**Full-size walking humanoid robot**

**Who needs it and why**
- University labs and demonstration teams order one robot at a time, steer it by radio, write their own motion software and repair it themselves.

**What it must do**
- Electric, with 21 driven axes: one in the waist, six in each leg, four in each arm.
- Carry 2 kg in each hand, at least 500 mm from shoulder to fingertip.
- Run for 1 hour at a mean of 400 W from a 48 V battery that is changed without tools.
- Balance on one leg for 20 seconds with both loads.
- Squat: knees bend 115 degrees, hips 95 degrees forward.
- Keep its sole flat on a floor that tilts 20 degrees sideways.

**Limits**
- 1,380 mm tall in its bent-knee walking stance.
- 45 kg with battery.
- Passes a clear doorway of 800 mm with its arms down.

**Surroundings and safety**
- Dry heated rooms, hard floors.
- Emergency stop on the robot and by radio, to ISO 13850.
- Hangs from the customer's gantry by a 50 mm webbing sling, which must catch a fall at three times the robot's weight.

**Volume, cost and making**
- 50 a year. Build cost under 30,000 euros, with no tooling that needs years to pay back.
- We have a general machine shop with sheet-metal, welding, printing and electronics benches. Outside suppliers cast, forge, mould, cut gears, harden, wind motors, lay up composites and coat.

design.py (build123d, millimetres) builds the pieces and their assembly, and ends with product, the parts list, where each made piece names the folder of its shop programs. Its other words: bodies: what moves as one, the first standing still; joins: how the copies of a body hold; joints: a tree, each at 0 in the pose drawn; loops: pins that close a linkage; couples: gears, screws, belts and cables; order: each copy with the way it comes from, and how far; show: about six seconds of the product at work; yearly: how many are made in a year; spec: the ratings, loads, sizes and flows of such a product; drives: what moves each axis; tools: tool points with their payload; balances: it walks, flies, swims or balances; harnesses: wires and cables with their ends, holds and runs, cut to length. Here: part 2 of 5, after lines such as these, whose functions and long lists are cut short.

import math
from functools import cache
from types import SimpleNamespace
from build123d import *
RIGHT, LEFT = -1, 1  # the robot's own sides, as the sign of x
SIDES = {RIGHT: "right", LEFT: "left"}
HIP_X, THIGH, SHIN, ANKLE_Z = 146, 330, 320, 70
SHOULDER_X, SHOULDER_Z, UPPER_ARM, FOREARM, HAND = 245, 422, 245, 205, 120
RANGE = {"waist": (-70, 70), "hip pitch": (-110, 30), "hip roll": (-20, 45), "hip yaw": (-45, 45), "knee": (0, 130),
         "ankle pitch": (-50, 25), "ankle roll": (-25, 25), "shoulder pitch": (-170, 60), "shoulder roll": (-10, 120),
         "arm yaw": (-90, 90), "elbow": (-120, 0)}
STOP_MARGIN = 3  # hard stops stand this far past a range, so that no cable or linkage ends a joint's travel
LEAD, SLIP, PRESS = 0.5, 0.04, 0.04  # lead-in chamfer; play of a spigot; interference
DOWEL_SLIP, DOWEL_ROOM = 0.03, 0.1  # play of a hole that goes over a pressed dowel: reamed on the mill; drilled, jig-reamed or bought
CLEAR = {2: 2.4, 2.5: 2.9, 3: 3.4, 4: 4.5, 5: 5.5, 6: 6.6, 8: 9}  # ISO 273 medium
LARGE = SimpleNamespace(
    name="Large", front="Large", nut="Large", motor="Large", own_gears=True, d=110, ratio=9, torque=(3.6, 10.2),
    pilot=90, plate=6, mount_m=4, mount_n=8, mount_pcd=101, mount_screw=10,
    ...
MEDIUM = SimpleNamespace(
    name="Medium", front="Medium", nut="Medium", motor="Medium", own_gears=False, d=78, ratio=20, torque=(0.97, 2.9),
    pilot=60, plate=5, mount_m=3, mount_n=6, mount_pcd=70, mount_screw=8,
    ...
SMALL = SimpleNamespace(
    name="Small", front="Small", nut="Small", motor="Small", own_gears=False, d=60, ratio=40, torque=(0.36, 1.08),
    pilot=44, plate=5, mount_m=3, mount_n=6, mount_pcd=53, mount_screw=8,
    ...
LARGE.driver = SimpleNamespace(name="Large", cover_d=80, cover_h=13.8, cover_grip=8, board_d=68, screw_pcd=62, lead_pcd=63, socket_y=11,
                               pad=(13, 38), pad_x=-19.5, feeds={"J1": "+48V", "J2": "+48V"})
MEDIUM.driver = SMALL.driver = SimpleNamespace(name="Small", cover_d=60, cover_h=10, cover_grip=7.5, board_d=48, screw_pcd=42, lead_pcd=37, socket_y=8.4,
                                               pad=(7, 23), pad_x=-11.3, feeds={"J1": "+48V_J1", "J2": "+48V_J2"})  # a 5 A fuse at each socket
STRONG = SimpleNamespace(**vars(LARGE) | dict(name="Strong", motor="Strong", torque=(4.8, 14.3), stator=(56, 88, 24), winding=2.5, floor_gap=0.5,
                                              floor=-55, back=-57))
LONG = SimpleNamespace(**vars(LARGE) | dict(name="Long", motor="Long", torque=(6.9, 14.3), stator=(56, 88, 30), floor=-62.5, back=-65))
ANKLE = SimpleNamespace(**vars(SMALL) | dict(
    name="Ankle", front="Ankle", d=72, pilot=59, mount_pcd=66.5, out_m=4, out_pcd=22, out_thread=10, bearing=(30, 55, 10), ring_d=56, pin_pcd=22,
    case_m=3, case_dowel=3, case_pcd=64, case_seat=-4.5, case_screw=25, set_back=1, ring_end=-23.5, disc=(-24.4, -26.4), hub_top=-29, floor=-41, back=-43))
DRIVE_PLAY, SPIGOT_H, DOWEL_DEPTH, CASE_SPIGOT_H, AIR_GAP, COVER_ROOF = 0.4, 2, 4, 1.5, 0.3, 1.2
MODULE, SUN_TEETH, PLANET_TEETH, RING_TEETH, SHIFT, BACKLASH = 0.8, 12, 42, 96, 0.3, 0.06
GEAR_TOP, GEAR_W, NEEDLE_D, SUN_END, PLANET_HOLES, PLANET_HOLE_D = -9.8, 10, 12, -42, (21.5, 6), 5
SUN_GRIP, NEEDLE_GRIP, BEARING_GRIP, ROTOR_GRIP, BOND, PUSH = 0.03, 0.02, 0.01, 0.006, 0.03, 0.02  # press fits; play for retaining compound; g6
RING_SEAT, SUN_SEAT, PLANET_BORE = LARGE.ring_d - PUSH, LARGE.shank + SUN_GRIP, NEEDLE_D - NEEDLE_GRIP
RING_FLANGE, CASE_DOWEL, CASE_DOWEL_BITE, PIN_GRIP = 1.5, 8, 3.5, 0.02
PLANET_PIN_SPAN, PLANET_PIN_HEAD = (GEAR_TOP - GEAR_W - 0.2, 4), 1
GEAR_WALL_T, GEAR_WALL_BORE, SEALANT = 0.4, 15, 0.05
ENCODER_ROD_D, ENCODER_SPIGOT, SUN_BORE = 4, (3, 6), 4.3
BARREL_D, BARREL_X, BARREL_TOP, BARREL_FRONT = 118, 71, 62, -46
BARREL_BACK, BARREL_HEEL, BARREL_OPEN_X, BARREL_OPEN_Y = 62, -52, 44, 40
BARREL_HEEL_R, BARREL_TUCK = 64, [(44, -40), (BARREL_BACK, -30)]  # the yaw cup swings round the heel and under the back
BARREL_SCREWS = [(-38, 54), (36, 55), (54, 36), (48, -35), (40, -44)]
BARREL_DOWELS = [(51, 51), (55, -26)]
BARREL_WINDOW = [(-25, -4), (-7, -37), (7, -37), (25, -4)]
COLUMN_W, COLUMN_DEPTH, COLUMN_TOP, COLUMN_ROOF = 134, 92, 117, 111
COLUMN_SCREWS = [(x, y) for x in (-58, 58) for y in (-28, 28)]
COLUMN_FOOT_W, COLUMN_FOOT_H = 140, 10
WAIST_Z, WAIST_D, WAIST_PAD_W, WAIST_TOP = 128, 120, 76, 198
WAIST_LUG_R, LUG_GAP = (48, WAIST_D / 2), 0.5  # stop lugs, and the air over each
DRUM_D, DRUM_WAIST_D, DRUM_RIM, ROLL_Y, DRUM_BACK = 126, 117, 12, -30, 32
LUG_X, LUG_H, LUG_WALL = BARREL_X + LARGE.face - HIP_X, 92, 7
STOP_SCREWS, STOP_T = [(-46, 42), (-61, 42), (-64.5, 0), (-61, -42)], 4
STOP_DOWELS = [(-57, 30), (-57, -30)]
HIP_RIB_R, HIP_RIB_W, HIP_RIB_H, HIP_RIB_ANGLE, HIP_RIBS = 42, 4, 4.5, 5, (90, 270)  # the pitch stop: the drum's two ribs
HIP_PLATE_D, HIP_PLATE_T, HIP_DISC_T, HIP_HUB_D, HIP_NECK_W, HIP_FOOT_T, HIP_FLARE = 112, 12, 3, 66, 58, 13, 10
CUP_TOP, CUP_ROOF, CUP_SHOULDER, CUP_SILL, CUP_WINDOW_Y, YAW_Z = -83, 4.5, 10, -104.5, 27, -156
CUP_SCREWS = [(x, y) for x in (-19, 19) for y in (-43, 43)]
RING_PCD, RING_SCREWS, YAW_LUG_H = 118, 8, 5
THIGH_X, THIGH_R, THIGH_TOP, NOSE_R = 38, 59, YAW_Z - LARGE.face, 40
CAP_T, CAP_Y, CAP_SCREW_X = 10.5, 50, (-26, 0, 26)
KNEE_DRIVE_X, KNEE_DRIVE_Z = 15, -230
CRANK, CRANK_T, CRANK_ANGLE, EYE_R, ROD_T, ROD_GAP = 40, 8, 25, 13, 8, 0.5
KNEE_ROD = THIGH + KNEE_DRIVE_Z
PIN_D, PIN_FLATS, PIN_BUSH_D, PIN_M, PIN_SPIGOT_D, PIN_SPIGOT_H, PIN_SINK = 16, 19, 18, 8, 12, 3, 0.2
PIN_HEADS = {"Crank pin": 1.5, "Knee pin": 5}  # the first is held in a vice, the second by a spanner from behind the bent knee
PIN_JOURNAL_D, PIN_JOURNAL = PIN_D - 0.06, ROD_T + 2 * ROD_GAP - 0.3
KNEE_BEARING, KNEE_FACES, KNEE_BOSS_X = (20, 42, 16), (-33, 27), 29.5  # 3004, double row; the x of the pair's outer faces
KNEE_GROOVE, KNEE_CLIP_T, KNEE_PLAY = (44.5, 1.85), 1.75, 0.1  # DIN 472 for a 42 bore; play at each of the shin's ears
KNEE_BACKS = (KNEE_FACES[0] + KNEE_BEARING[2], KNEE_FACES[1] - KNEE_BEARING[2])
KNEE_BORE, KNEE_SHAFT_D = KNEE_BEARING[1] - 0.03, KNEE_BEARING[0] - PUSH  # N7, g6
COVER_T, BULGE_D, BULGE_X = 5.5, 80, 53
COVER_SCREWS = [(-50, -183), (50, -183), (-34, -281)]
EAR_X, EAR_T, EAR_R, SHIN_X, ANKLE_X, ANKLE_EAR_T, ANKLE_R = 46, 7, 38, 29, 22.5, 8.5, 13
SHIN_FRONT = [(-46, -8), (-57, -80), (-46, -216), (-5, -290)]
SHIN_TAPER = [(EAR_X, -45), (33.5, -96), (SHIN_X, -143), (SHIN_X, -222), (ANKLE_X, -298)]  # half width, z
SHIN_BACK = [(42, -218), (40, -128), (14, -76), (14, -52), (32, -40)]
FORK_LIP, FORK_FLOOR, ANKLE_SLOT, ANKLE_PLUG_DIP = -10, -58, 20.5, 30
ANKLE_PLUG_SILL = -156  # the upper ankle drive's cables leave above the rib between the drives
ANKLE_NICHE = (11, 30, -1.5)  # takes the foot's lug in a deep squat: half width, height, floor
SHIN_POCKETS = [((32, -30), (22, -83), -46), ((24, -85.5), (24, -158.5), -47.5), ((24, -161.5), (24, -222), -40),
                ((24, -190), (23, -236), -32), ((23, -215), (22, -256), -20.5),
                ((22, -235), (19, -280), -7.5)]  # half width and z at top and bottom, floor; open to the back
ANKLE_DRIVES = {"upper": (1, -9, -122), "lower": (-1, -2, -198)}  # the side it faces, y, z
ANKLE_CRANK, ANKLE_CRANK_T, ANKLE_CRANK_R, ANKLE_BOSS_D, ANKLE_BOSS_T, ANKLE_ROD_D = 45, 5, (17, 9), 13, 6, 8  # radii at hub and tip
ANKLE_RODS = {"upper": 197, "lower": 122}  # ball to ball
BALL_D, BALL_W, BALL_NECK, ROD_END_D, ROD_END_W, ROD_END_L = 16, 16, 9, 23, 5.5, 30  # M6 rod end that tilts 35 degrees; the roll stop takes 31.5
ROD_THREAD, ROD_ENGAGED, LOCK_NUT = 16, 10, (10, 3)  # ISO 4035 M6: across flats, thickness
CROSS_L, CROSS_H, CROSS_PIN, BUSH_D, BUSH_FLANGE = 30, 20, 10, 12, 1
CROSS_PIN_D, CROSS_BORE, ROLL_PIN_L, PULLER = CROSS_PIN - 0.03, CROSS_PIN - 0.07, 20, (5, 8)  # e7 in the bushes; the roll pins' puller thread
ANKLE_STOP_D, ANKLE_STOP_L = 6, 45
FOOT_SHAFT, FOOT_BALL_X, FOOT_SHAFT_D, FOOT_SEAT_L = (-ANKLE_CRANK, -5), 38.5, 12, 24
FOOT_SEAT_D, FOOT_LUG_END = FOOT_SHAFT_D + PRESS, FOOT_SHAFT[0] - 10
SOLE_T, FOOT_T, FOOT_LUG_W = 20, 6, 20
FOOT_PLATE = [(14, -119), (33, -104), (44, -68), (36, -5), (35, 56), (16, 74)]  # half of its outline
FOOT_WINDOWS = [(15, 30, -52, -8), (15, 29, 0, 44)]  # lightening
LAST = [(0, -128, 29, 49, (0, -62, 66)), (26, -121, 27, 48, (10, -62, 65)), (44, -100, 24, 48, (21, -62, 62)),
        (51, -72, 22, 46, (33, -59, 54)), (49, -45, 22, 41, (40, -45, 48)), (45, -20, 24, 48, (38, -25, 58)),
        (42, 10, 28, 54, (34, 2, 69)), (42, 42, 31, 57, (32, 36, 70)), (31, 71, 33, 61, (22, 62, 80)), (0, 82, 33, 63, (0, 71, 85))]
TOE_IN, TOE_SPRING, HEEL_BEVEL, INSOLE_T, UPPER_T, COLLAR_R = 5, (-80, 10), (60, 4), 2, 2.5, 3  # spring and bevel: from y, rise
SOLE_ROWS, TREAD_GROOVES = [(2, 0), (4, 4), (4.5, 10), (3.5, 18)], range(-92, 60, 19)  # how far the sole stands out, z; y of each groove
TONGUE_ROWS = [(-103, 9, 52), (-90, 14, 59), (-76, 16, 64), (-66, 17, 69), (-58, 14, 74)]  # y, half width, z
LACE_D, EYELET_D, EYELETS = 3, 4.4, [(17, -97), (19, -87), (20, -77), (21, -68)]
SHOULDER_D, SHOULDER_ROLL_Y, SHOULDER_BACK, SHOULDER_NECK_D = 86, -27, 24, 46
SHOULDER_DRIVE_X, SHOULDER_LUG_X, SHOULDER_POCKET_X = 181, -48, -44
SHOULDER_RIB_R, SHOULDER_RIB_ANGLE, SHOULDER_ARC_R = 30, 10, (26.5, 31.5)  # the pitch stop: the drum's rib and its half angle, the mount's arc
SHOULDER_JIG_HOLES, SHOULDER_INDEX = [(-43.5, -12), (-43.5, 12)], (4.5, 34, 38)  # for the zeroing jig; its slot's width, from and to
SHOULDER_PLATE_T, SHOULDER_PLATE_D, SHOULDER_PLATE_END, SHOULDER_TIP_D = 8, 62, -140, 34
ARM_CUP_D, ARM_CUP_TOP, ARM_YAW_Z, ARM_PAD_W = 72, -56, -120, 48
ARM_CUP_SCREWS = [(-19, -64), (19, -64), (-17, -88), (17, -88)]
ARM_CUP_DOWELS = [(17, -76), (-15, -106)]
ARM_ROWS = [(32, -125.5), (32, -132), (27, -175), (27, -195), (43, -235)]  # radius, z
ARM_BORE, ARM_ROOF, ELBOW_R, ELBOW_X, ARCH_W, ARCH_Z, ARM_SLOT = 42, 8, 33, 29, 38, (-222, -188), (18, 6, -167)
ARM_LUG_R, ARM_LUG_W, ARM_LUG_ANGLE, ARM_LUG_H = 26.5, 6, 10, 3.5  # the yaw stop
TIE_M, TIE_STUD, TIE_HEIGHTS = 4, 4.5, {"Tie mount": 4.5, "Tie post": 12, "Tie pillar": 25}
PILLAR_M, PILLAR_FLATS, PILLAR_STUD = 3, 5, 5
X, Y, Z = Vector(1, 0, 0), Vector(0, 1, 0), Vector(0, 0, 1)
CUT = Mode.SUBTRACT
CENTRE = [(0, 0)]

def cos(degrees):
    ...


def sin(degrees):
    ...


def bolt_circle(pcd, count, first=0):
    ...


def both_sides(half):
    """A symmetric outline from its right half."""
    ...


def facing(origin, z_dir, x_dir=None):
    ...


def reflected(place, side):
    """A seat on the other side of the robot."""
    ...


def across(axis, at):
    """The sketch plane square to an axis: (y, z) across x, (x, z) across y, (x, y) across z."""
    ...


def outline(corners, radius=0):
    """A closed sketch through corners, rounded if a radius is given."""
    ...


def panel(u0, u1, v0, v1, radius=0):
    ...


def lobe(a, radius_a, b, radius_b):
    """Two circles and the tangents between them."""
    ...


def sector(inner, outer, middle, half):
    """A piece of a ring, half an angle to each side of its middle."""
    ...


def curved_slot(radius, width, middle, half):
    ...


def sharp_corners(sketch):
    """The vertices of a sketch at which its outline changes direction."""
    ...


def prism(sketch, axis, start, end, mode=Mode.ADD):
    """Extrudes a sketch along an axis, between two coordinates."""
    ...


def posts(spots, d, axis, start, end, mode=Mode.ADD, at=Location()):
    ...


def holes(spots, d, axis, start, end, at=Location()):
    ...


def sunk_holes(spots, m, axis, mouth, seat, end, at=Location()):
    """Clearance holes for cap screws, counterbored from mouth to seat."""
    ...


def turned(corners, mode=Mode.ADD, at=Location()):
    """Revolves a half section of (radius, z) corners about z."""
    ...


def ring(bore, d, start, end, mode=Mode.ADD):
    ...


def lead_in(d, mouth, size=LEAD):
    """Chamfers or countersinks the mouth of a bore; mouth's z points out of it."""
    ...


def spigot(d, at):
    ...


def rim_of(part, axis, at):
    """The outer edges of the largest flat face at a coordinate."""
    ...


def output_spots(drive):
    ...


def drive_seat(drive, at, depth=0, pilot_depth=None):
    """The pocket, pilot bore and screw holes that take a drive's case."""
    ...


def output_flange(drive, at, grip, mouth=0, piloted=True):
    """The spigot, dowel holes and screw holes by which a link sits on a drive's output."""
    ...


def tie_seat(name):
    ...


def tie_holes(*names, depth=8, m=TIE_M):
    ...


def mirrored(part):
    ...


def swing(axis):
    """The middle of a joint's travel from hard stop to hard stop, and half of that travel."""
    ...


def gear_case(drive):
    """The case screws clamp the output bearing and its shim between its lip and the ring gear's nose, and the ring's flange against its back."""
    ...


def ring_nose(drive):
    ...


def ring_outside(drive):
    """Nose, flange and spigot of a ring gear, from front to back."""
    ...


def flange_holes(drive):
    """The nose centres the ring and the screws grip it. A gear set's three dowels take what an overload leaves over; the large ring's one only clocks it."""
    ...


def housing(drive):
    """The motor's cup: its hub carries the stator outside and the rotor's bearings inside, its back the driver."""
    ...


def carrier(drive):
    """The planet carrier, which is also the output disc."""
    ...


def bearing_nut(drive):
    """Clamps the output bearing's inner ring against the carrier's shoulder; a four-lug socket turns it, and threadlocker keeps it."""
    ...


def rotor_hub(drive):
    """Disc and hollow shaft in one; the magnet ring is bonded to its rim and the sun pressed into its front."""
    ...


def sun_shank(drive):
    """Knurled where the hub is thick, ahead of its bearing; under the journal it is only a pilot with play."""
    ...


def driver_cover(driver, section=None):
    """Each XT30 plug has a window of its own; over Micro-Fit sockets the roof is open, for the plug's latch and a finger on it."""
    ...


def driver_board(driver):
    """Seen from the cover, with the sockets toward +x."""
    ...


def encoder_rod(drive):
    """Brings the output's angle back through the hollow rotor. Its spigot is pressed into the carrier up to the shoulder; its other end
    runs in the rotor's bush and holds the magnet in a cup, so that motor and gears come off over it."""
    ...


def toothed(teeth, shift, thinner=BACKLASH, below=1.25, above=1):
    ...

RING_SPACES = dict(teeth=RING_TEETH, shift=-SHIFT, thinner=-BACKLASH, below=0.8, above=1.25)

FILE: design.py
def ring_gear_section():
    relief, tips = LARGE.bearing[1] / 2 - 2.5, MODULE * (RING_TEETH / 2 - SHIFT - RING_SPACES["below"])
    return [(relief, ring_nose(LARGE)), *ring_outside(LARGE), (tips, LARGE.ring_end), (tips, GEAR_TOP), (relief, GEAR_TOP)]


def make_ring_gear():
    with BuildPart() as gear:
        turned(ring_gear_section())
        prism(toothed(**RING_SPACES), "z", LARGE.ring_end, GEAR_TOP, CUT)
        flange_holes(LARGE)
    return gear.part


def make_planet():
    with BuildPart() as gear:
        prism(toothed(PLANET_TEETH, -SHIFT), "z", 0, GEAR_W)
        holes(CENTRE, PLANET_BORE, "z", 0, GEAR_W)
        holes(bolt_circle(*PLANET_HOLES), PLANET_HOLE_D, "z", 0, GEAR_W)
    return gear.part


def make_sun():
    shoulder = LARGE.disc[0]
    with BuildPart() as gear:
        prism(toothed(SUN_TEETH, SHIFT), "z", shoulder, GEAR_TOP)
        turned([(0, shoulder), *sun_shank(LARGE), (0, SUN_END)])
        holes(CENTRE, SUN_BORE, "z", SUN_END, GEAR_TOP)
    return gear.part


def make_planet_pin():
    (head, tip), r = PLANET_PIN_SPAN, LARGE.pin_d / 2
    with BuildPart() as pin:
        turned([(0, head - PLANET_PIN_HEAD), (NEEDLE_D / 2 + 1, head - PLANET_PIN_HEAD, 0.3), (NEEDLE_D / 2 + 1, head), (r, head), (r, tip, LEAD), (0, tip)])
    return pin.part


def make_gear_wall():
    """Closes the gear room, which takes 12 g of NLGI 1 lithium EP grease. It is bedded in flange sealant on the ring gear's back and shut in
    by the housing's ledge; the rotor's V-ring runs on it."""
    with BuildPart() as wall:
        ring(GEAR_WALL_BORE, LARGE.register - 0.3, 0, GEAR_WALL_T)
    return wall.part


def make_large_gear_case():
    return gear_case(LARGE)


def make_large_housing():
    return housing(LARGE)


def make_large_carrier():
    return carrier(LARGE)


def make_large_bearing_nut():
    return bearing_nut(LARGE)


def make_large_rotor_hub():
    return rotor_hub(LARGE)


def make_large_encoder_rod():
    return encoder_rod(LARGE)


def make_medium_gear_case():
    return gear_case(MEDIUM)


def make_medium_housing():
    return housing(MEDIUM)


def make_medium_carrier():
    return carrier(MEDIUM)


def make_medium_bearing_nut():
    return bearing_nut(MEDIUM)


def make_medium_rotor_hub():
    return rotor_hub(MEDIUM)


def make_medium_encoder_rod():
    return encoder_rod(MEDIUM)


def make_small_gear_case():
    return gear_case(SMALL)


def make_small_housing():
    return housing(SMALL)


def make_small_carrier():
    return carrier(SMALL)


def make_small_bearing_nut():
    return bearing_nut(SMALL)


def make_small_rotor_hub():
    return rotor_hub(SMALL)


def make_small_encoder_rod():
    return encoder_rod(SMALL)


def make_strong_housing():
    return housing(STRONG)


def make_strong_rotor_hub():
    return rotor_hub(STRONG)


def make_strong_encoder_rod():
    return encoder_rod(STRONG)


def make_long_housing():
    return housing(LONG)


def make_long_rotor_hub():
    return rotor_hub(LONG)


def make_long_encoder_rod():
    return encoder_rod(LONG)


def make_ankle_gear_case():
    return gear_case(ANKLE)


def make_ankle_housing():
    return housing(ANKLE)


def make_ankle_carrier():
    return carrier(ANKLE)


def make_ankle_encoder_rod():
    return encoder_rod(ANKLE)


def make_large_cover():
    return driver_cover(LARGE.driver)


def make_large_driver():
    return driver_board(LARGE.driver)


def make_small_cover():
    return driver_cover(SMALL.driver)


def make_small_driver():
    return driver_board(SMALL.driver)


# Where the drives sit, in the frames of the left side's links
WAIST_SEAT = facing((0, 0, WAIST_Z), -Z, X)
PITCH_SEAT = facing((BARREL_X, 0, 0), X, Y)
ROLL_SEAT = facing((0, ROLL_Y, 0), -Y, X)
YAW_SEAT = facing((0, 0, YAW_Z), -Z, -X)
KNEE_SEAT = facing((KNEE_DRIVE_X, 0, KNEE_DRIVE_Z), X, Y)
ANKLE_SEATS = {name: facing((way * (SHIN_X - ANKLE.plate), y, z), way * X, Y * cos(ANKLE_PLUG_DIP) - Z * sin(ANKLE_PLUG_DIP))
               for name, (way, y, z) in ANKLE_DRIVES.items()}
HIP_PLATE_Y = ROLL_Y - LARGE.face
LEVER = (CRANK * sin(CRANK_ANGLE), -CRANK * cos(CRANK_ANGLE))
KNEE_STOP_Y = round(CRANK * sin(CRANK_ANGLE - STOP_MARGIN) - EYE_R, 1)
FORK_X, ANKLE_FORK_X = EAR_X - EAR_T, ANKLE_X - ANKLE_EAR_T
FOOT_Z = SOLE_T - ANKLE_Z


def barrel_outline():
    with BuildSketch() as sketch:
        add(panel(0, BARREL_BACK, BARREL_HEEL, 0))
        Circle(BARREL_HEEL_R, mode=Mode.INTERSECT)
        Circle(BARREL_D / 2)
        add(outline([(BARREL_FRONT, 0), *BARREL_TUCK, (BARREL_BACK, BARREL_TOP), (BARREL_FRONT, BARREL_TOP)]))
        fillet(sketch.vertices().sort_by_distance(BARREL_TUCK[1])[0], 3)
        fillet(sharp_corners(sketch), 10)
    return sketch.sketch


def rib_track(middle=0, half=0):
    """What the hip drum's two ribs sweep through, with air at their sides; its round ends are the faces of the pitch stop."""
    with BuildSketch() as sketch:
        for angle in HIP_RIBS:
            add(curved_slot(HIP_RIB_R, HIP_RIB_W + 2 * LUG_GAP, angle + middle, HIP_RIB_ANGLE + half))
    return sketch.sketch


def make_pelvis_barrel():
    """Holds both hip pitch drives back to back; their plugs leave through the open back."""
    with BuildPart() as barrel:
        prism(barrel_outline(), "x", -BARREL_X, BARREL_X)
        holes(CENTRE, LARGE.d + DRIVE_PLAY, "x", -BARREL_X, BARREL_X)
        prism(panel(-BARREL_OPEN_X, BARREL_OPEN_X, -70, 70), "y", BARREL_OPEN_Y, BARREL_BACK, CUT)
        prism(panel(-BARREL_OPEN_X, BARREL_OPEN_X, -34, 34, 10), "z", 30, BARREL_TOP, CUT)  # lightening
        prism(outline(BARREL_WINDOW, 5), "y", -BARREL_D / 2, -30, CUT)
        for side in SIDES:
            lead_in(LARGE.d + DRIVE_PLAY, facing((side * BARREL_X, 0, 0), side * X))
            holes(BARREL_SCREWS, 4, "x", side * BARREL_X, side * (BARREL_X - 11))
            holes(BARREL_DOWELS, 5 - PIN_GRIP, "x", side * BARREL_X, side * (BARREL_X - 8))
            for name in ("rump", "haunch", "crotch"):
                holes(CENTRE, TIE_M, "z", 0, -7, reflected(tie_seat(name), side))
        holes(COLUMN_SCREWS, 5, "z", BARREL_TOP, BARREL_TOP - 10)
    return barrel.part


@cache
def make_pelvis_plate_left():
    """The hip drum's ribs meet the two lugs in its bore just past each end of the pitch."""
    with BuildPart() as plate:
        prism(barrel_outline(), "x", BARREL_X, BARREL_X + LARGE.plate)
        chamfer(rim_of(plate, "x", BARREL_X), 1)
        drive_seat(LARGE, PITCH_SEAT, pilot_depth=SPIGOT_H + LUG_GAP)
        holes(CENTRE, LARGE.nut_d + 2 * LUG_GAP, "x", BARREL_X, BARREL_X + LARGE.plate)
        prism(rib_track(*swing("hip pitch")), "x", BARREL_X, BARREL_X + LARGE.plate, CUT)
        lead_in(LARGE.pilot, PITCH_SEAT * Rot(180, 0, 0))
        sunk_holes(BARREL_SCREWS, 4, "x", BARREL_X + LARGE.plate, BARREL_X + 2, BARREL_X)
        holes(BARREL_DOWELS, 5 + DOWEL_SLIP, "x", BARREL_X, BARREL_X + LARGE.plate)
    return plate.part


def make_pelvis_plate_right():
    return mirrored(make_pelvis_plate_left())


def waist_lugs(middle, start, end):
    """Two stop lugs opposite each other; the column's pair and the housing's pair stand crosswise."""
    for angle in (middle, middle + 180):
        prism(sector(*WAIST_LUG_R, angle, (90 - swing("waist")[1]) / 2), "z", start, end)


def make_waist_column():
    top = WAIST_Z - LARGE.face
    with BuildPart() as column:
        prism(panel(-COLUMN_W / 2, COLUMN_W / 2, -COLUMN_DEPTH / 2, COLUMN_DEPTH / 2, 22), "z", BARREL_TOP, COLUMN_TOP)
        chamfer(rim_of(column, "z", COLUMN_TOP), 1.5)
        prism(panel(-COLUMN_FOOT_W / 2, COLUMN_FOOT_W / 2, -COLUMN_DEPTH / 2, COLUMN_DEPTH / 2, 22), "z", BARREL_TOP, BARREL_TOP + COLUMN_FOOT_H)
        posts(CENTRE, LARGE.boss + 6, "z", COLUMN_TOP, top)
        waist_lugs(0, COLUMN_TOP, WAIST_Z - LARGE.plate - LUG_GAP)
        room = both_sides([(50.5, -42.5), (50.5, -20.5), (64, -20.5), (64, 20.5), (50.5, 20.5), (50.5, 42.5)])
        prism(outline(room, 6.5), "z", BARREL_TOP, COLUMN_ROOF, CUT)
        output_flange(LARGE, WAIST_SEAT, top - COLUMN_ROOF)
        sunk_holes(COLUMN_SCREWS, 5, "z", COLUMN_TOP, BARREL_TOP + 9, BARREL_TOP)
    return column.part


def drum_outline(d, lug_x, lug_h):
    """A round cup with the lug by which it hangs on the joint before it."""
    with BuildSketch() as sketch:
        Circle(d / 2)
        add(panel(lug_x, 0, -lug_h / 2, lug_h / 2))
        fillet([v for v in sharp_corners(sketch) if v.X > lug_x + 1], 10)
    return sketch.sketch


def make_hip_drum():
    """Turns on the pitch drive and holds the roll drive; the same piece serves both hips."""
    front = ROLL_Y - LARGE.plate
    pitch = Pos(-HIP_X, 0, 0) * PITCH_SEAT
    with BuildSketch() as ribs:
        add(rib_track())
        Circle(HIP_RIB_R + HIP_RIB_W / 2, mode=Mode.INTERSECT)
        Circle(HIP_RIB_R - HIP_RIB_W / 2, mode=CUT)
    with BuildPart() as drum:
        prism(drum_outline(DRUM_D, LUG_X, LUG_H), "y", front, front + DRUM_RIM)
        prism(drum_outline(DRUM_WAIST_D, LUG_X, LUG_H), "y", front + DRUM_RIM, DRUM_BACK)
        prism(ribs.sketch, "x", LUG_X, LUG_X - HIP_RIB_H)
        drive_seat(LARGE, ROLL_SEAT, DRUM_BACK - ROLL_Y)
        prism(panel(LUG_X + LUG_WALL, 0, -38, 38, 7), "y", ROLL_Y, DRUM_BACK, CUT)  # room for the screw heads
        output_flange(LARGE, pitch, LUG_WALL)
        holes(output_spots(LARGE), 7, "x", 30, DRUM_D / 2)  # for the driver
        holes(sorted({(x, way * z) for x, z in STOP_SCREWS for way in (-1, 1)}), 3, "y", front, front + 8)
        holes(STOP_DOWELS, 5 - PIN_GRIP, "y", front, ROLL_Y)
        tie_holes("hip", "hip, turned over")
    return drum.part


def make_roll_stop():
    """The hip plate's neck meets its slanting edge just past the inward end of the roll; two dowels take the blow."""
    angle = -RANGE["hip roll"][0] + STOP_MARGIN
    with BuildPart() as stop:
        with BuildSketch() as blank:
            add(panel(LUG_X, -38, -LUG_H / 2, LUG_H / 2))
            Circle(LARGE.pilot / 2, mode=CUT)
            Rectangle(HIP_NECK_W, 200, rotation=-angle, mode=CUT)
            fillet(sharp_corners(blank), 2)
        extrude(amount=STOP_T)
        holes(STOP_SCREWS, CLEAR[3], "z", 0, STOP_T)
        holes(STOP_DOWELS, 5 + DOWEL_ROOM, "z", 0, STOP_T)
    return stop.part


def make_hip_plate():
    """The disc on the roll drive's output, with the neck and foot that carry the yaw cup."""
    front = HIP_PLATE_Y - HIP_PLATE_T
    keyhole = lambda d: Rot(0, 0, 90) * drum_outline(d, CUP_TOP, HIP_NECK_W)
    toe, crest = HIP_NECK_W / 2 + HIP_FLARE, CUP_TOP + HIP_FOOT_T
    with BuildSketch() as flare:  # the neck blends out into the cup
        add(panel(-toe, toe, CUP_TOP, crest))
        with Locations((-toe, crest), (toe, crest)):
            Circle(HIP_FLARE, mode=CUT)
    with BuildPart() as plate:
        prism(flare.sketch, "y", front, HIP_PLATE_Y)
        prism(keyhole(HIP_PLATE_D), "y", front, front + HIP_DISC_T)
        prism(keyhole(HIP_HUB_D), "y", front + HIP_DISC_T, HIP_PLATE_Y)
        prism(panel(-HIP_NECK_W / 2, HIP_NECK_W / 2, HIP_PLATE_Y, -front), "z", CUP_TOP, CUP_TOP + HIP_FOOT_T)
        fillet(plate.edges().filter_by(Axis.Z).group_by(Axis.Y)[-1], 8)
        output_flange(LARGE, ROLL_SEAT, HIP_PLATE_T - 5, HIP_PLATE_T)
        holes(CENTRE, 5, "y", front, HIP_PLATE_Y + SPIGOT_H)  # for a puller
        spigot(LARGE.spigot, facing((0, 0, CUP_TOP), -Z))
        holes(CUP_SCREWS, 5, "z", CUP_TOP, CUP_TOP + 11)
    return plate.part


RING_SPOTS = bolt_circle(RING_PCD, RING_SCREWS, 180 / RING_SCREWS)


def yaw_cup_section():
    bore, r, roof = (LARGE.d + DRIVE_PLAY) / 2, DRUM_D / 2, CUP_TOP - CUP_ROOF
    return [(LARGE.spigot / 2, CUP_TOP, LEAD), (r, CUP_TOP, CUP_SHOULDER), (r, YAW_Z, 1.5), (bore, YAW_Z, LEAD), (bore, roof, 3), (LARGE.spigot / 2, roof)]


def make_yaw_cup():
    r, roof = DRUM_D / 2, CUP_TOP - CUP_ROOF
    with BuildSketch() as scallops:
        Circle(r - 2.5)
        with PolarLocations(RING_PCD / 2 + 2, RING_SCREWS, 180 / RING_SCREWS):
            Circle(7, mode=CUT)
        with Locations((-r - 12, 0)):  # under the tie mounts
            Circle(28, mode=CUT)
        fillet(sharp_corners(scallops), 6.5)
    with BuildPart() as cup:
        turned(yaw_cup_section())
        holes(CUP_SCREWS, CLEAR[5], "z", CUP_TOP, roof)
        holes(RING_SPOTS, 3, "z", YAW_Z, YAW_Z + 10)
        prism(panel(-r - 9, -35, -CUP_WINDOW_Y, CUP_WINDOW_Y, 7), "z", CUP_TOP, CUP_SILL, CUT)  # way out for the plugs
        prism(scallops.sketch, "z", YAW_Z, CUP_TOP - CUP_SHOULDER - 1, CUT)
        tie_holes("cup rear", "cup front")
    return cup.part


def yaw_ring_section():
    """With a rim, of which only the two stop lugs stay."""
    r, bottom, rim = DRUM_D / 2, YAW_Z - LARGE.plate, DRUM_D / 2 - 7
    return [(LARGE.pilot / 2, YAW_Z, LEAD), (r, YAW_Z, 1.5), (r, bottom - YAW_LUG_H), (rim, bottom - YAW_LUG_H), (rim, bottom), (LARGE.pilot / 2, bottom)]


def make_yaw_ring():
    """The thigh's sides meet its two lugs just past each end of the yaw."""
    bottom = YAW_Z - LARGE.plate
    with BuildPart() as plate:
        turned(yaw_ring_section())
        for way in (-1, 0, 1):
            prism(Rot(0, 0, way * swing("hip yaw")[1]) * panel(-THIGH_X, THIGH_X, -DRUM_D, DRUM_D), "z", bottom, bottom - YAW_LUG_H, CUT)
        drive_seat(LARGE, YAW_SEAT)
        sunk_holes(RING_SPOTS, 3, "z", bottom, bottom + 3, YAW_Z)
    return plate.part


CAP_SCREWS = [(x, THIGH_TOP - CAP_T / 2) for x in CAP_SCREW_X]


def make_thigh_cap():
    """Sits on the yaw drive's output; the thigh's two horns are screwed to its ends."""
    with BuildPart() as cap:
        prism(panel(-THIGH_X, THIGH_X, -CAP_Y + SLIP / 2, CAP_Y - SLIP / 2), "z", THIGH_TOP, THIGH_TOP - CAP_T)
        chamfer(rim_of(cap, "z", THIGH_TOP - CAP_T), LEAD)
        output_flange(LARGE, YAW_SEAT, 5, CAP_T)
        holes(CENTRE, 34, "z", THIGH_TOP - 3, THIGH_TOP - CAP_T)  # lightening
        for way in (-1, 1):
            holes(CAP_SCREWS, 5, "y", way * CAP_Y, way * (CAP_Y - 12))
    return cap.part


def thigh_outline():
    with BuildSketch() as sketch:
        add(panel(-THIGH_R, THIGH_R, KNEE_DRIVE_Z, THIGH_TOP))
        with Locations((0, KNEE_DRIVE_Z)):
            Circle(THIGH_R)
        with Locations((0, -THIGH)):
            Circle(NOSE_R)
        add(panel(-NOSE_R, 26, -THIGH, KNEE_DRIVE_Z))
        fillet([v for v in sharp_corners(sketch) if v.Y < KNEE_DRIVE_Z], 10)
    return sketch.sketch


def crank_room():
    """The rod's lower eye meets its straight edge just past the straight knee."""
    with BuildSketch() as sketch:
        with Locations((0, KNEE_DRIVE_Z)):
            Circle(CRANK + EYE_R + 2)
        add(panel(KNEE_STOP_Y, 80, -THIGH - 60, KNEE_DRIVE_Z - 6))
    return sketch.sketch

@cache
def make_thigh_left():
    """The knee drive goes in from the inner side; crank and rod lie in the outer side, open to the back."""
    wall = KNEE_DRIVE_X + LARGE.plate
    knee = [(0, -THIGH)]
    with BuildSketch() as round_boss:
        add(crank_room())
        with Locations(*knee):
            Circle(KNEE_BEARING[1] / 2 + 4.5, mode=CUT)
        fillet([v for v in round_boss.vertices() if abs(v.X - KNEE_STOP_Y) < 1 and abs(v.Y + THIGH) < NOSE_R], 6.5)
    with BuildSketch() as kidneys:  # lightening
        with Locations(*knee), PolarLocations(0, 4, 45):
            SlotArc(Edge.make_circle(30.5, start_angle=-29, end_angle=29), 13)
    with BuildPart() as thigh:
        prism(thigh_outline(), "x", -THIGH_X, THIGH_X)
        chamfer([e for e in rim_of(thigh, "x", -THIGH_X) if e.center().Z < THIGH_TOP - 1], 1.5)
        prism(crank_room(), "x", KNEE_BOSS_X, THIGH_X, CUT)
        prism(round_boss.sketch, "x", wall, KNEE_BOSS_X, CUT)
        prism(kidneys.sketch, "x", -THIGH_X, wall - 4, CUT)
        holes(knee, KNEE_BEARING[1] + 22, "x", KNEE_BOSS_X, THIGH_X)
        drive_seat(LARGE, KNEE_SEAT, KNEE_DRIVE_X + THIGH_X)
        lead_in(LARGE.d + DRIVE_PLAY, facing((-THIGH_X, 0, KNEE_DRIVE_Z), -X))
        holes(knee, KNEE_BORE, "x", -THIGH_X, THIGH_X)
        for way, mouth, back in zip((-1, 1), (-THIGH_X, KNEE_BOSS_X), KNEE_BACKS):  # a bearing goes in from each side, up to its circlip
            lead_in(KNEE_BORE, facing((mouth, 0, -THIGH), way * X))
            holes(knee, KNEE_GROOVE[0], "x", back, back - way * KNEE_GROOVE[1])
        prism(panel(-CAP_Y, CAP_Y, THIGH_TOP - CAP_T, THIGH_TOP), "x", -THIGH_X, THIGH_X, CUT)
        for way in (-1, 1):
            holes(CAP_SCREWS, CLEAR[5], "y", way * THIGH_R, way * CAP_Y)
        holes(COVER_SCREWS, 3, "x", THIGH_X, THIGH_X - 8)
        tie_holes("thigh", "knee")
    return thigh.part


def make_thigh_right():
    return mirrored(make_thigh_left())


@cache
def make_thigh_cover_left():
    centre, top = [(0, KNEE_DRIVE_Z)], THIGH_X + COVER_T
    with BuildSketch() as lid:
        add(thigh_outline())
        add(outline([(-70, -304), (70, -254), (70, THIGH_TOP - CAP_T), (-70, THIGH_TOP - CAP_T)]), mode=Mode.INTERSECT)
    with BuildPart() as cover:
        prism(lid.sketch, "x", THIGH_X, top)
        chamfer(rim_of(cover, "x", top), 1.5)
        posts(centre, BULGE_D, "x", top, BULGE_X)
        chamfer(rim_of(cover, "x", BULGE_X), 3)
        prism(crank_room(), "x", THIGH_X, top - 3, CUT)
        holes(centre, BULGE_D - 8, "x", THIGH_X, BULGE_X - 2.5)
        sunk_holes(COVER_SCREWS, 3, "x", top, top - 3, THIGH_X)
    return cover.part


def make_thigh_cover_right():
    return mirrored(make_thigh_cover_left())


def pin_seat(mouth, t):
    """A knee pin's spigot sits in the reamed end of this hole, and the head of its ISO 10642 screw in the countersunk one."""
    holes(CENTRE, PIN_SPIGOT_D, "z", 0, -t, mouth)
    lead_in(PIN_SPIGOT_D, mouth, (2.24 * PIN_M - PIN_SPIGOT_D) / 2 + PIN_SINK)


def make_knee_crank():
    with BuildPart() as crank:
        prism(lobe((0, 0), LARGE.boss / 2, (CRANK, 0), EYE_R - 1), "z", LARGE.face, LARGE.face + CRANK_T)
        output_flange(LARGE, Location(), CRANK_T - 5, CRANK_T)
        pin_seat(facing((CRANK, 0, LARGE.face), -Z), CRANK_T)
    return crank.part


def make_knee_rod():
    """Scooped in front, to pass the knee shaft when the leg is straight."""
    eyes = [(0, 0), (0, -KNEE_ROD)]
    with BuildPart() as rod:
        with BuildSketch() as blank:
            with Locations(*eyes):
                Circle(EYE_R)
            add(panel(-2, EYE_R, -KNEE_ROD, 0))
            fillet(sharp_corners(blank), 12)
        extrude(amount=ROD_T)
        holes(eyes, PIN_BUSH_D, "z", 0, ROD_T)
        for eye in eyes:
            lead_in(PIN_BUSH_D, Pos(*eye, ROD_T))
    return rod.part


def rod_pin_section(name):
    r, top, nose, bore = PIN_JOURNAL_D / 2, PIN_JOURNAL + PIN_HEADS[name], (PIN_SPIGOT_D - PUSH) / 2, PIN_M / 2
    return [(bore, -PIN_SPIGOT_H, 1.4), (nose, -PIN_SPIGOT_H, 0.2), (nose, 0), (r, 0), (r, PIN_JOURNAL), (PIN_FLATS / 2 + 1, PIN_JOURNAL),
            (PIN_FLATS / 2 + 1, top), (bore, top)]


def rod_pin(name):
    """The journal of one of the knee rod's eyes, and the nut of its screw; a hexagon on its head holds it against turning."""
    with BuildPart() as pin:
        turned(rod_pin_section(name))
        prism(outline(bolt_circle(PIN_FLATS / cos(30), 6)), "z", -PIN_SPIGOT_H, 2 * PIN_JOURNAL, Mode.INTERSECT)
    return pin.part


def make_crank_pin():
    return rod_pin("Crank pin")


def make_knee_pin():
    return rod_pin("Knee pin")


def make_knee_shaft():
    """Hollow, with its head on the outer ear; a screw and cap on the inner ear draw the bearings' stack tight."""
    r, fit, end = KNEE_BEARING[0] / 2, KNEE_SHAFT_D / 2, -EAR_X + 0.5
    with BuildPart() as shaft:
        turned([(3, end), (fit, end, 1), (fit, EAR_X), (r + 4, EAR_X), (r + 4, EAR_X + 2, 1), (r - 3, EAR_X + 2), (r - 3, end + 14), (3, end + 14)])
    return shaft.part


def make_knee_cap():
    with BuildPart() as cap:
        turned([(CLEAR[6] / 2, 0), (KNEE_BEARING[0] / 2 + 4, 0), (KNEE_BEARING[0] / 2 + 4, 3, 1), (CLEAR[6] / 2, 3)])
    return cap.part


def knee_spacer(length):
    """Its flange centres it in the thigh's bore, and shields the bearing, while the shin's fork slides over its chamfer."""
    bore, hub, flange = KNEE_BEARING[0] / 2 + 0.1, KNEE_BEARING[0] / 2 + 3, KNEE_BEARING[1] / 2 - 0.3
    with BuildPart() as tube:
        turned([(bore, 0, LEAD), (hub, 0), (hub, 0.6), (flange, 0.6, 0.3), (flange, 2.5), (hub, 2.5), (hub, length, 0.8), (bore, length, LEAD)])
    return tube.part


def make_knee_sleeve():
    r, length = KNEE_BEARING[0] / 2, KNEE_BACKS[1] - KNEE_BACKS[0]
    with BuildPart() as tube:
        turned([(r + 0.1, 0), (r + 2.5, 0), (r + 2.5, length), (r + 0.1, length, LEAD)])
    return tube.part


def make_knee_spacer():
    return knee_spacer(FORK_X - KNEE_PLAY - KNEE_FACES[1])


def make_knee_collar():
    return knee_spacer(FORK_X - KNEE_PLAY + KNEE_FACES[0])


def ankle_stop(axis, toward):
    """Where the dowel lies on which a flat face of the ankle cross lands at both ends of its swing; toward is +1 above the cross."""
    middle, half = swing(axis)
    reach = (CROSS_H + ANKLE_STOP_D) / 2 / cos(half)
    return round(-toward * reach * sin(middle), 1), round(toward * reach * cos(middle), 1)


PITCH_STOP, ROLL_STOP = ankle_stop("ankle pitch", 1), ankle_stop("ankle roll", -1)


@cache
def shin_blank():
    """Three facets in front, between flanks that taper from the knee to the ankle."""
    bottom = -SHIN - ANKLE_R
    with BuildSketch() as side_view:
        with BuildLine():
            brow, nape = (-EAR_R * cos(26), EAR_R * sin(26)), (EAR_R * cos(9), -EAR_R * sin(9))
            instep, heel = (-ANKLE_R * cos(16), -SHIN + ANKLE_R * sin(16)), (ANKLE_R * cos(7), -SHIN - ANKLE_R * sin(7))
            ThreePointArc(nape, (0, EAR_R), brow)
            Polyline(brow, *SHIN_FRONT[:-1])
            FilletPolyline(*SHIN_FRONT[-2:], instep, radius=20)
            ThreePointArc(instep, (0, bottom), heel)
            FilletPolyline(heel, *SHIN_BACK, nape, radius=12)
        make_face()
    with BuildSketch() as front_view:
        add(outline(both_sides([(EAR_X, EAR_R + 1), *SHIN_TAPER, (ANKLE_X, bottom - 1)])))
        for (_, z), radius in zip(SHIN_TAPER, (60, 300, 400, 100, 100)):
            fillet([v for v in front_view.vertices() if abs(v.Y - z) < 0.01], radius)
    with BuildPart() as blank:
        prism(side_view.sketch, "x", -EAR_X, EAR_X)
        prism(front_view.sketch, "y", -70, 70, Mode.INTERSECT)
    return blank.part


def plug_way(y, z):
    """The way out for the plugs of the ankle drive at (y, z); the upper one levels off at its sill."""
    with BuildSketch() as sketch:
        add(Pos(y, z) * Rot(0, 0, -ANKLE_PLUG_DIP) * panel(0, 70, -17, 17))
        if z > ANKLE_PLUG_SILL:
            add(panel(-70, 70, -SHIN, ANKLE_PLUG_SILL), mode=CUT)
            fillet(sketch.vertices().group_by(Axis.Y)[0].sort_by(Axis.X)[0], 12)
    return sketch.sketch


def make_shin():
    """Forked at both ends and closed in front, from a lip before the knee down to the ankle cross; the same piece serves both legs."""
    ankle, bottom, crank = [(0, -SHIN)], -SHIN - ANKLE_R, ANKLE_CRANK + ANKLE_CRANK_R[1] + 1
    half, high, floor_y = ANKLE_NICHE
    with BuildPart() as shin:
        add(shin_blank())
        prism(panel(-FORK_X, FORK_X, FORK_LIP, 2 * EAR_R, 9.5), "y", -70, 70, CUT)
        prism(panel(-FORK_X, FORK_X, FORK_FLOOR, EAR_R, 7.5), "y", -NOSE_R - 1.5, 70, CUT)
        prism(panel(-ANKLE_FORK_X, ANKLE_FORK_X, bottom - 10, -SHIN + ANKLE_SLOT, 4.5), "y", -70, 70, CUT)
        prism(panel(-half, half, -SHIN, -SHIN + high, half - 1), "y", -70, floor_y, CUT)
        for *corners, floor in SHIN_POCKETS:
            prism(outline(both_sides(corners), 9.5), "y", floor, 70, CUT)
        for name, (way, y, z) in ANKLE_DRIVES.items():
            drive_seat(ANKLE, ANKLE_SEATS[name], 2 * EAR_X)
            prism(plug_way(y, z), "x", -way * (SHIN_X - 13), -way * EAR_X, CUT)
        prism(lobe(ANKLE_DRIVES["upper"][1:], crank, ANKLE_DRIVES["lower"][1:], crank), "x", SHIN_X, EAR_X, CUT)  # room for the crank's swing
        tie_holes("shin", "shin, other leg")
        holes(CENTRE, 20, "z", 0, EAR_X, tie_seat("shin"))  # a flat for the cable's post
        holes(CENTRE, KNEE_BEARING[0], "x", -EAR_X, EAR_X)
        holes(ankle, BUSH_D, "x", -ANKLE_X, ANKLE_X)
        holes([PITCH_STOP], ANKLE_STOP_D - PIN_GRIP, "x", -EAR_X, EAR_X, Pos(0, 0, -SHIN))
        for side in SIDES:
            pin_seat(facing((side * EAR_X, *LEVER), side * X), EAR_T)
            lead_in(KNEE_BEARING[0], facing((side * EAR_X, 0, 0), side * X))
    return shin.part


def make_ankle_crank():
    """Steel, because the overhung ball twists the arm at every step. A low boss keeps the rod end's shank and lock nut clear of it."""
    top, ball, (hub_r, tip_r) = ANKLE.face + ANKLE_CRANK_T, [(ANKLE_CRANK, 0)], ANKLE_CRANK_R
    with BuildPart() as crank:
        prism(lobe((0, 0), hub_r, *ball, tip_r), "z", ANKLE.face, top)
        posts(ball, ANKLE_BOSS_D, "z", top, ANKLE.face + ANKLE_BOSS_T)
        output_flange(ANKLE, Location(), ANKLE_CRANK_T)
        for spot in output_spots(ANKLE):
            lead_in(CLEAR[ANKLE.out_m], Pos(*spot, top), (2.24 * ANKLE.out_m - CLEAR[ANKLE.out_m]) / 2 + PIN_SINK)
        holes(ball, 6, "z", ANKLE.face, ANKLE.face + ANKLE_BOSS_T)
    return crank.part


def ankle_rod(length):
    """Threaded M6 at both ends, with a relief before each shoulder; z = 0 is its middle."""
    shoulder = length / 2 - ROD_END_L + ROD_ENGAGED - ROD_THREAD
    half = [(ANKLE_ROD_D / 2, shoulder), (2.3, shoulder), (2.3, shoulder + 2), (3, shoulder + 2), (3, shoulder + ROD_THREAD, 0.7), (0, shoulder + ROD_THREAD)]
    with BuildPart() as rod:
        turned([*half, *[(r, -z, *rest) for r, z, *rest in reversed(half)]])
    return rod.part


def make_upper_ankle_rod():
    return ankle_rod(ANKLE_RODS["upper"])


def make_lower_ankle_rod():
    return ankle_rod(ANKLE_RODS["lower"])


def make_ankle_cross():
    half = ANKLE_FORK_X - BUSH_FLANGE - 0.1
    with BuildPart() as cross:
        prism(panel(-CROSS_L / 2, CROSS_L / 2, -CROSS_H / 2, CROSS_H / 2, 2), "x", -half, half)
        holes(CENTRE, CROSS_BORE, "x", -half, half)
        holes(CENTRE, CROSS_BORE, "y", -CROSS_L / 2, CROSS_L / 2)
    return cross.part


def cross_pin(length, puller=None):
    """Hardened, and ground to run in the bushes and to press into the cross."""
    with BuildPart() as pin:
        turned([(0, 0), (CROSS_PIN_D / 2, 0, LEAD), (CROSS_PIN_D / 2, length, LEAD), (0, length)])
        if puller:
            holes(CENTRE, puller[0], "z", length, length - puller[1])
    return pin.part


def make_ankle_pitch_pin():
    return cross_pin(2 * ANKLE_X)


def make_ankle_roll_pin():
    return cross_pin(ROLL_PIN_L, PULLER)


def make_foot():
    """A plate with the roll pins' two lugs; the front one runs on to carry the foot shaft."""
    gap, top = CROSS_L / 2 + BUSH_FLANGE + 0.1, FOOT_Z + FOOT_T
    with BuildSketch() as lug:
        add(lobe((0, top - 20), FOOT_LUG_W / 2, (0, 0), FOOT_LUG_W / 2))
        add(panel(-20, 20, top - 40, top), mode=CUT)
    with BuildPart() as foot:
        prism(outline(both_sides(FOOT_PLATE), 22), "z", FOOT_Z, top)
        prism(lug.sketch, "y", gap, gap + ANKLE_EAR_T + 4)
        prism(lug.sketch, "y", -gap, FOOT_LUG_END)
        holes(CENTRE, BUSH_D, "y", FOOT_LUG_END, 40)
        holes([ROLL_STOP], ANKLE_STOP_D - PIN_GRIP, "y", -ANKLE_STOP_L / 2 - 2, 40)
        holes([FOOT_SHAFT], FOOT_SHAFT_D, "x", -20, 20)
        for side in SIDES:
            for inner, outer, *along in FOOT_WINDOWS:
                prism(panel(side * inner, side * outer, *along, 6.5), "z", FOOT_Z, top, CUT)
    return foot.part


def make_foot_shaft():
    """Toughened, and nearly as thick round its two tapped holes as in its seat."""
    end, r = FOOT_BALL_X - BALL_W / 2, FOOT_SHAFT_D / 2 - 0.2
    with BuildPart() as shaft:
        half = [(FOOT_SEAT_D / 2, FOOT_SEAT_L / 2), (r, FOOT_SEAT_L / 2 + 2), (r, end, 1), (3, end), (3, end - 11), (0, end - 11)]
        turned([*half, *[(u, -z, *rest) for u, z, *rest in reversed(half)]])
    return shaft.part


def toe_in(y):
    """How far the left trainer's middle line lies toward the other foot."""
    return TOE_IN * (min(y - LAST[0][4][1], 0) / (LAST[0][1] - LAST[0][4][1])) ** 2


def last_ring(half, out=0.0, up=0.0):
    """A closed curve round the left trainer through the points of one side, moved outward and upward."""
    spots = [Vector(x - toe_in(y), y, z + up) for x, y, z in [*half, *[(-x, y, z) for x, y, z in half[-2:0:-1]]]]
    normals = [(after - before).cross(Z).normalized() for before, after in zip([spots[-1], *spots], [*spots[1:], spots[0]])]
    return Wire([Edge.make_spline([p + n * out for p, n in zip(spots, normals)], periodic=True, parameters=list(range(len(spots) + 1)))])


def last_level(z):
    return [(x, y, z) for x, y, *_ in LAST]


def last_contour(t):
    """The upper's points on their way from the sole's rim (0) over the shoulder to the collar (1)."""
    return [tuple(Vector(x, y, rim) * (1 - t) ** 2 + Vector(x, y, shoulder) * 2 * t * (1 - t) + Vector(collar) * t * t) for x, y, rim, shoulder, collar in LAST]


def skinned(*bands):
    """The solid inside lofts through bands of rings; each band begins with the last ring of the one before, and both ends are flat."""
    faces = [face for band in bands for face in Shell.make_loft(band).faces()]
    return Solid(Shell([Face(bands[0][0]), *faces, Face(bands[-1][-1])])).fix()


@cache
def trainer_sole():
    """A cupped foam sole with a sprung toe, a raised heel and a grooved tread."""
    (spring_y, spring), (bevel_y, bevel), toe, heel = TOE_SPRING, HEEL_BEVEL, LAST[0][1] - 6, LAST[-1][1] + 6
    flank = [*[last_ring(last_level(z), out, -1) for out, z in SOLE_ROWS], last_ring(last_contour(0), 2)]
    rim, bed = last_ring(last_contour(0), 0.2), last_ring(last_level(SOLE_T - INSOLE_T), 0.2)
    with BuildSketch() as ground:
        with BuildLine():
            TangentArc((spring_y, 0), (toe, spring), tangent=(-1, 0))
            TangentArc((bevel_y, 0), (heel, bevel), tangent=(1, 0))
            Line((spring_y, 0), (bevel_y, 0))
            Polyline((toe, spring), (toe, -5), (heel, -5), (heel, bevel))
        make_face()
        with Locations(*[(y, 0.5) for y in TREAD_GROOVES]):
            Circle(2)
    with BuildPart() as sole:
        add(skinned(flank, [flank[-1], rim], [rim, bed]))
        prism(ground.sketch, "x", -80, 80, CUT)
    return sole.part


@cache
def trainer_upper():
    """Knitted, with its insole, padded collar and tongue."""
    steps, collar = [k / 6 for k in range(6)], last_contour(1)
    outside = [*[last_ring(last_contour(t)) for t in steps], last_ring(collar, COLLAR_R / 2, -1)]
    padding = [last_ring(collar, COLLAR_R * cos(angle) - 1, COLLAR_R * sin(angle)) for angle in (20, 70, 120, 170, 220)]
    lining = [last_ring(last_contour(t), -UPPER_T, -UPPER_T * t) for t in reversed(steps)]
    with BuildPart() as upper:
        add(skinned([last_ring(last_level(SOLE_T - INSOLE_T)), outside[0]], outside, [outside[-1], *padding], [padding[-1], *lining],
                    [lining[-1], last_ring(last_level(SOLE_T), -UPPER_T)]))
        add(Solid.make_loft([Wire([Edge.make_ellipse(half, 4, across("y", y).shift_origin((-toe_in(y), y, z - 2)))]) for y, half, z in TONGUE_ROWS]))
        holes([(x - toe_in(y), y) for x, y in both_sides(EYELETS)], EYELET_D, "z", 2 * SOLE_T, ANKLE_Z + 10)
    return upper.part


@cache
def trainer_lace():
    """Crossed over the tongue from eyelet to eyelet."""
    def top(x, y):
        return max((p for p, _ in trainer_upper().find_intersection_points(Axis((x - toe_in(y), y, 0), Z))), key=lambda p: p.Z)

    eyes = {side: [top(side * (x - EYELET_D), y) + Vector(side * EYELET_D, 0, LACE_D / 2) for x, y in EYELETS] for side in SIDES}
    crossings = [(a + Z, b + Z / 2, 2.5 + side * 0.6) for side in SIDES for a, b in zip(eyes[side], eyes[-side][1:])]
    with BuildPart() as lace:
        for start, end, rise in [*crossings, *[(eyes[LEFT][k], eyes[RIGHT][k], 2.2) for k in (0, -1)]]:
            middle = (start + end) / 2
            path = Edge.make_three_point_arc(start, (middle.X, middle.Y, top(0, middle.Y).Z + rise), end)
            sweep(Face(Wire.make_circle(LACE_D / 2, Plane(start, z_dir=path % 0))), path)
        for eye in [*eyes[LEFT], *eyes[RIGHT]]:
            turned([(0, -10), (EYELET_D / 2 - 0.05, -10), (EYELET_D / 2 - 0.05, 3, 0.6), (0, 3)], at=Pos(eye))
    return lace.part


SHOULDER_SEAT = facing((SHOULDER_DRIVE_X - SHOULDER_X, 0, 0), X, Y)
SHOULDER_ROLL_SEAT = facing((0, SHOULDER_ROLL_Y, 0), -Y, -Z)
ARM_YAW_SEAT = facing((0, 0, ARM_YAW_Z), -Z, Y)
ELBOW_SEAT = facing((ELBOW_X - SMALL.plate, 0, 0), X, Y * cos(30) + Z * sin(30))
SHOULDER_PLATE_Y, FOREARM_EAR_X = SHOULDER_ROLL_Y - MEDIUM.face, ELBOW_X - SMALL.plate + SMALL.face
SHOULDER_GRIP = SHOULDER_POCKET_X - (SHOULDER_DRIVE_X + MEDIUM.face - SHOULDER_X)


def make_shoulder_drum():
    """Turns on the shoulder's pitch drive and holds its roll drive."""
    front, (index_w, *index_z) = SHOULDER_ROLL_Y - MEDIUM.plate, SHOULDER_INDEX
    with BuildSketch() as neck:  # with the rib that meets the mount's stop arc
        Circle(SHOULDER_NECK_D / 2)
        add(sector(SHOULDER_NECK_D / 2 - 2, SHOULDER_RIB_R, 180, SHOULDER_RIB_ANGLE))
        fillet([v for v in sharp_corners(neck) if v.X > -SHOULDER_NECK_D / 2], 3.2)
    with BuildPart() as drum:
        prism(drum_outline(SHOULDER_D, SHOULDER_LUG_X, SHOULDER_NECK_D + 10), "y", front, SHOULDER_BACK)
        chamfer(rim_of(drum, "y", front), 1.5)
        prism(neck.sketch, "x", SHOULDER_POCKET_X - SHOULDER_GRIP, SHOULDER_LUG_X)
        holes(SHOULDER_JIG_HOLES, 3, "y", front, front + 7)
        for sign in (-1, 1):
            prism(lobe((0, sign * index_z[0]), index_w / 2, (0, sign * index_z[1]), index_w / 2), "y", front, front + 3, CUT)
        drive_seat(MEDIUM, SHOULDER_ROLL_SEAT, SHOULDER_BACK - SHOULDER_ROLL_Y)
        prism(panel(SHOULDER_POCKET_X, 0, -24, 24, 4.3), "y", -21, SHOULDER_BACK, CUT)  # room for the screw heads
        for sign in (-1, 1):
            prism(panel(-60, 0, sign * 14, sign * 50), "y", SHOULDER_BACK - 5, SHOULDER_BACK, CUT)  # way out for the plugs
        output_flange(MEDIUM, SHOULDER_SEAT, SHOULDER_GRIP)
        holes(output_spots(MEDIUM), 5.5, "x", 20, SHOULDER_D / 2)  # for the driver
        tie_holes("shoulder", "shoulder, turned over", m=PILLAR_M)
    return drum.part


def make_shoulder_plate():
    front = SHOULDER_PLATE_Y - SHOULDER_PLATE_T
    with BuildPart() as plate:
        prism(lobe((0, 0), SHOULDER_PLATE_D / 2, (0, SHOULDER_PLATE_END), SHOULDER_TIP_D / 2), "y", front, SHOULDER_PLATE_Y)
        chamfer(rim_of(plate, "y", front), 1)
        output_flange(MEDIUM, SHOULDER_ROLL_SEAT, SHOULDER_PLATE_T - 4, SHOULDER_PLATE_T)
        sunk_holes(ARM_CUP_SCREWS, 3, "y", front, front + 3, SHOULDER_PLATE_Y)
        holes(ARM_CUP_DOWELS, 4 - PIN_GRIP, "y", SHOULDER_PLATE_Y, SHOULDER_PLATE_Y - DOWEL_DEPTH - 1)
    return plate.part


def make_arm_cup():
    """Hangs behind the shoulder plate and holds the arm's yaw drive."""
    bottom = ARM_YAW_Z - SMALL.plate
    with BuildSketch() as section:
        Circle(ARM_CUP_D / 2)
        add(panel(-ARM_PAD_W / 2, ARM_PAD_W / 2, -50, 0))
        fillet([v for v in sharp_corners(section) if v.Y > -40], 7.5)
        add(panel(-50, 50, -60, SHOULDER_PLATE_Y), mode=CUT)
    with BuildPart() as cup:
        prism(section.sketch, "z", bottom, ARM_CUP_TOP)
        chamfer(rim_of(cup, "z", bottom), 2.5)
        prism(curved_slot(ARM_LUG_R, ARM_LUG_W, 90, ARM_LUG_ANGLE), "z", bottom, bottom - ARM_LUG_H)  # runs in the upper arm's stop groove
        drive_seat(SMALL, ARM_YAW_SEAT, ARM_CUP_TOP - ARM_YAW_Z)
        lead_in(SMALL.d + DRIVE_PLAY, Pos(0, 0, ARM_CUP_TOP))
        prism(panel(-21, 21, 0, 50), "z", ARM_CUP_TOP, ARM_CUP_TOP - 26, CUT)  # way out for the plugs
        holes(ARM_CUP_SCREWS, 3, "y", SHOULDER_PLATE_Y, -15)
        holes(ARM_CUP_DOWELS, 4 + DOWEL_SLIP, "y", SHOULDER_PLATE_Y, -15)
        holes(CENTRE, PILLAR_M, "z", 0, -8, tie_seat("arm cup"))
        holes(CENTRE, 6, "z", 0, 1, tie_seat("arm cup"))
    return cup.part


def upper_arm_section():
    top, bottom = ARM_YAW_Z - SMALL.face, -UPPER_ARM - ELBOW_R - 1
    pilot = [(0, top + SPIGOT_H), ((SMALL.spigot - SLIP) / 2, top + SPIGOT_H, LEAD), ((SMALL.spigot - SLIP) / 2, top)]
    return [*pilot, (*ARM_ROWS[0], 1), *ARM_ROWS[1:], (ARM_ROWS[-1][0], bottom), (ARM_BORE / 2, bottom), (ARM_BORE / 2, top - ARM_ROOF), (0, top - ARM_ROOF)]


def barrel_side(grow=0):
    """The upper arm from its waist to the elbow's barrel, seen from the side."""
    r, z = ARM_ROWS[3]
    return lobe((0, z + 5), r + 0.5 + grow, (0, -UPPER_ARM), ELBOW_R + grow)
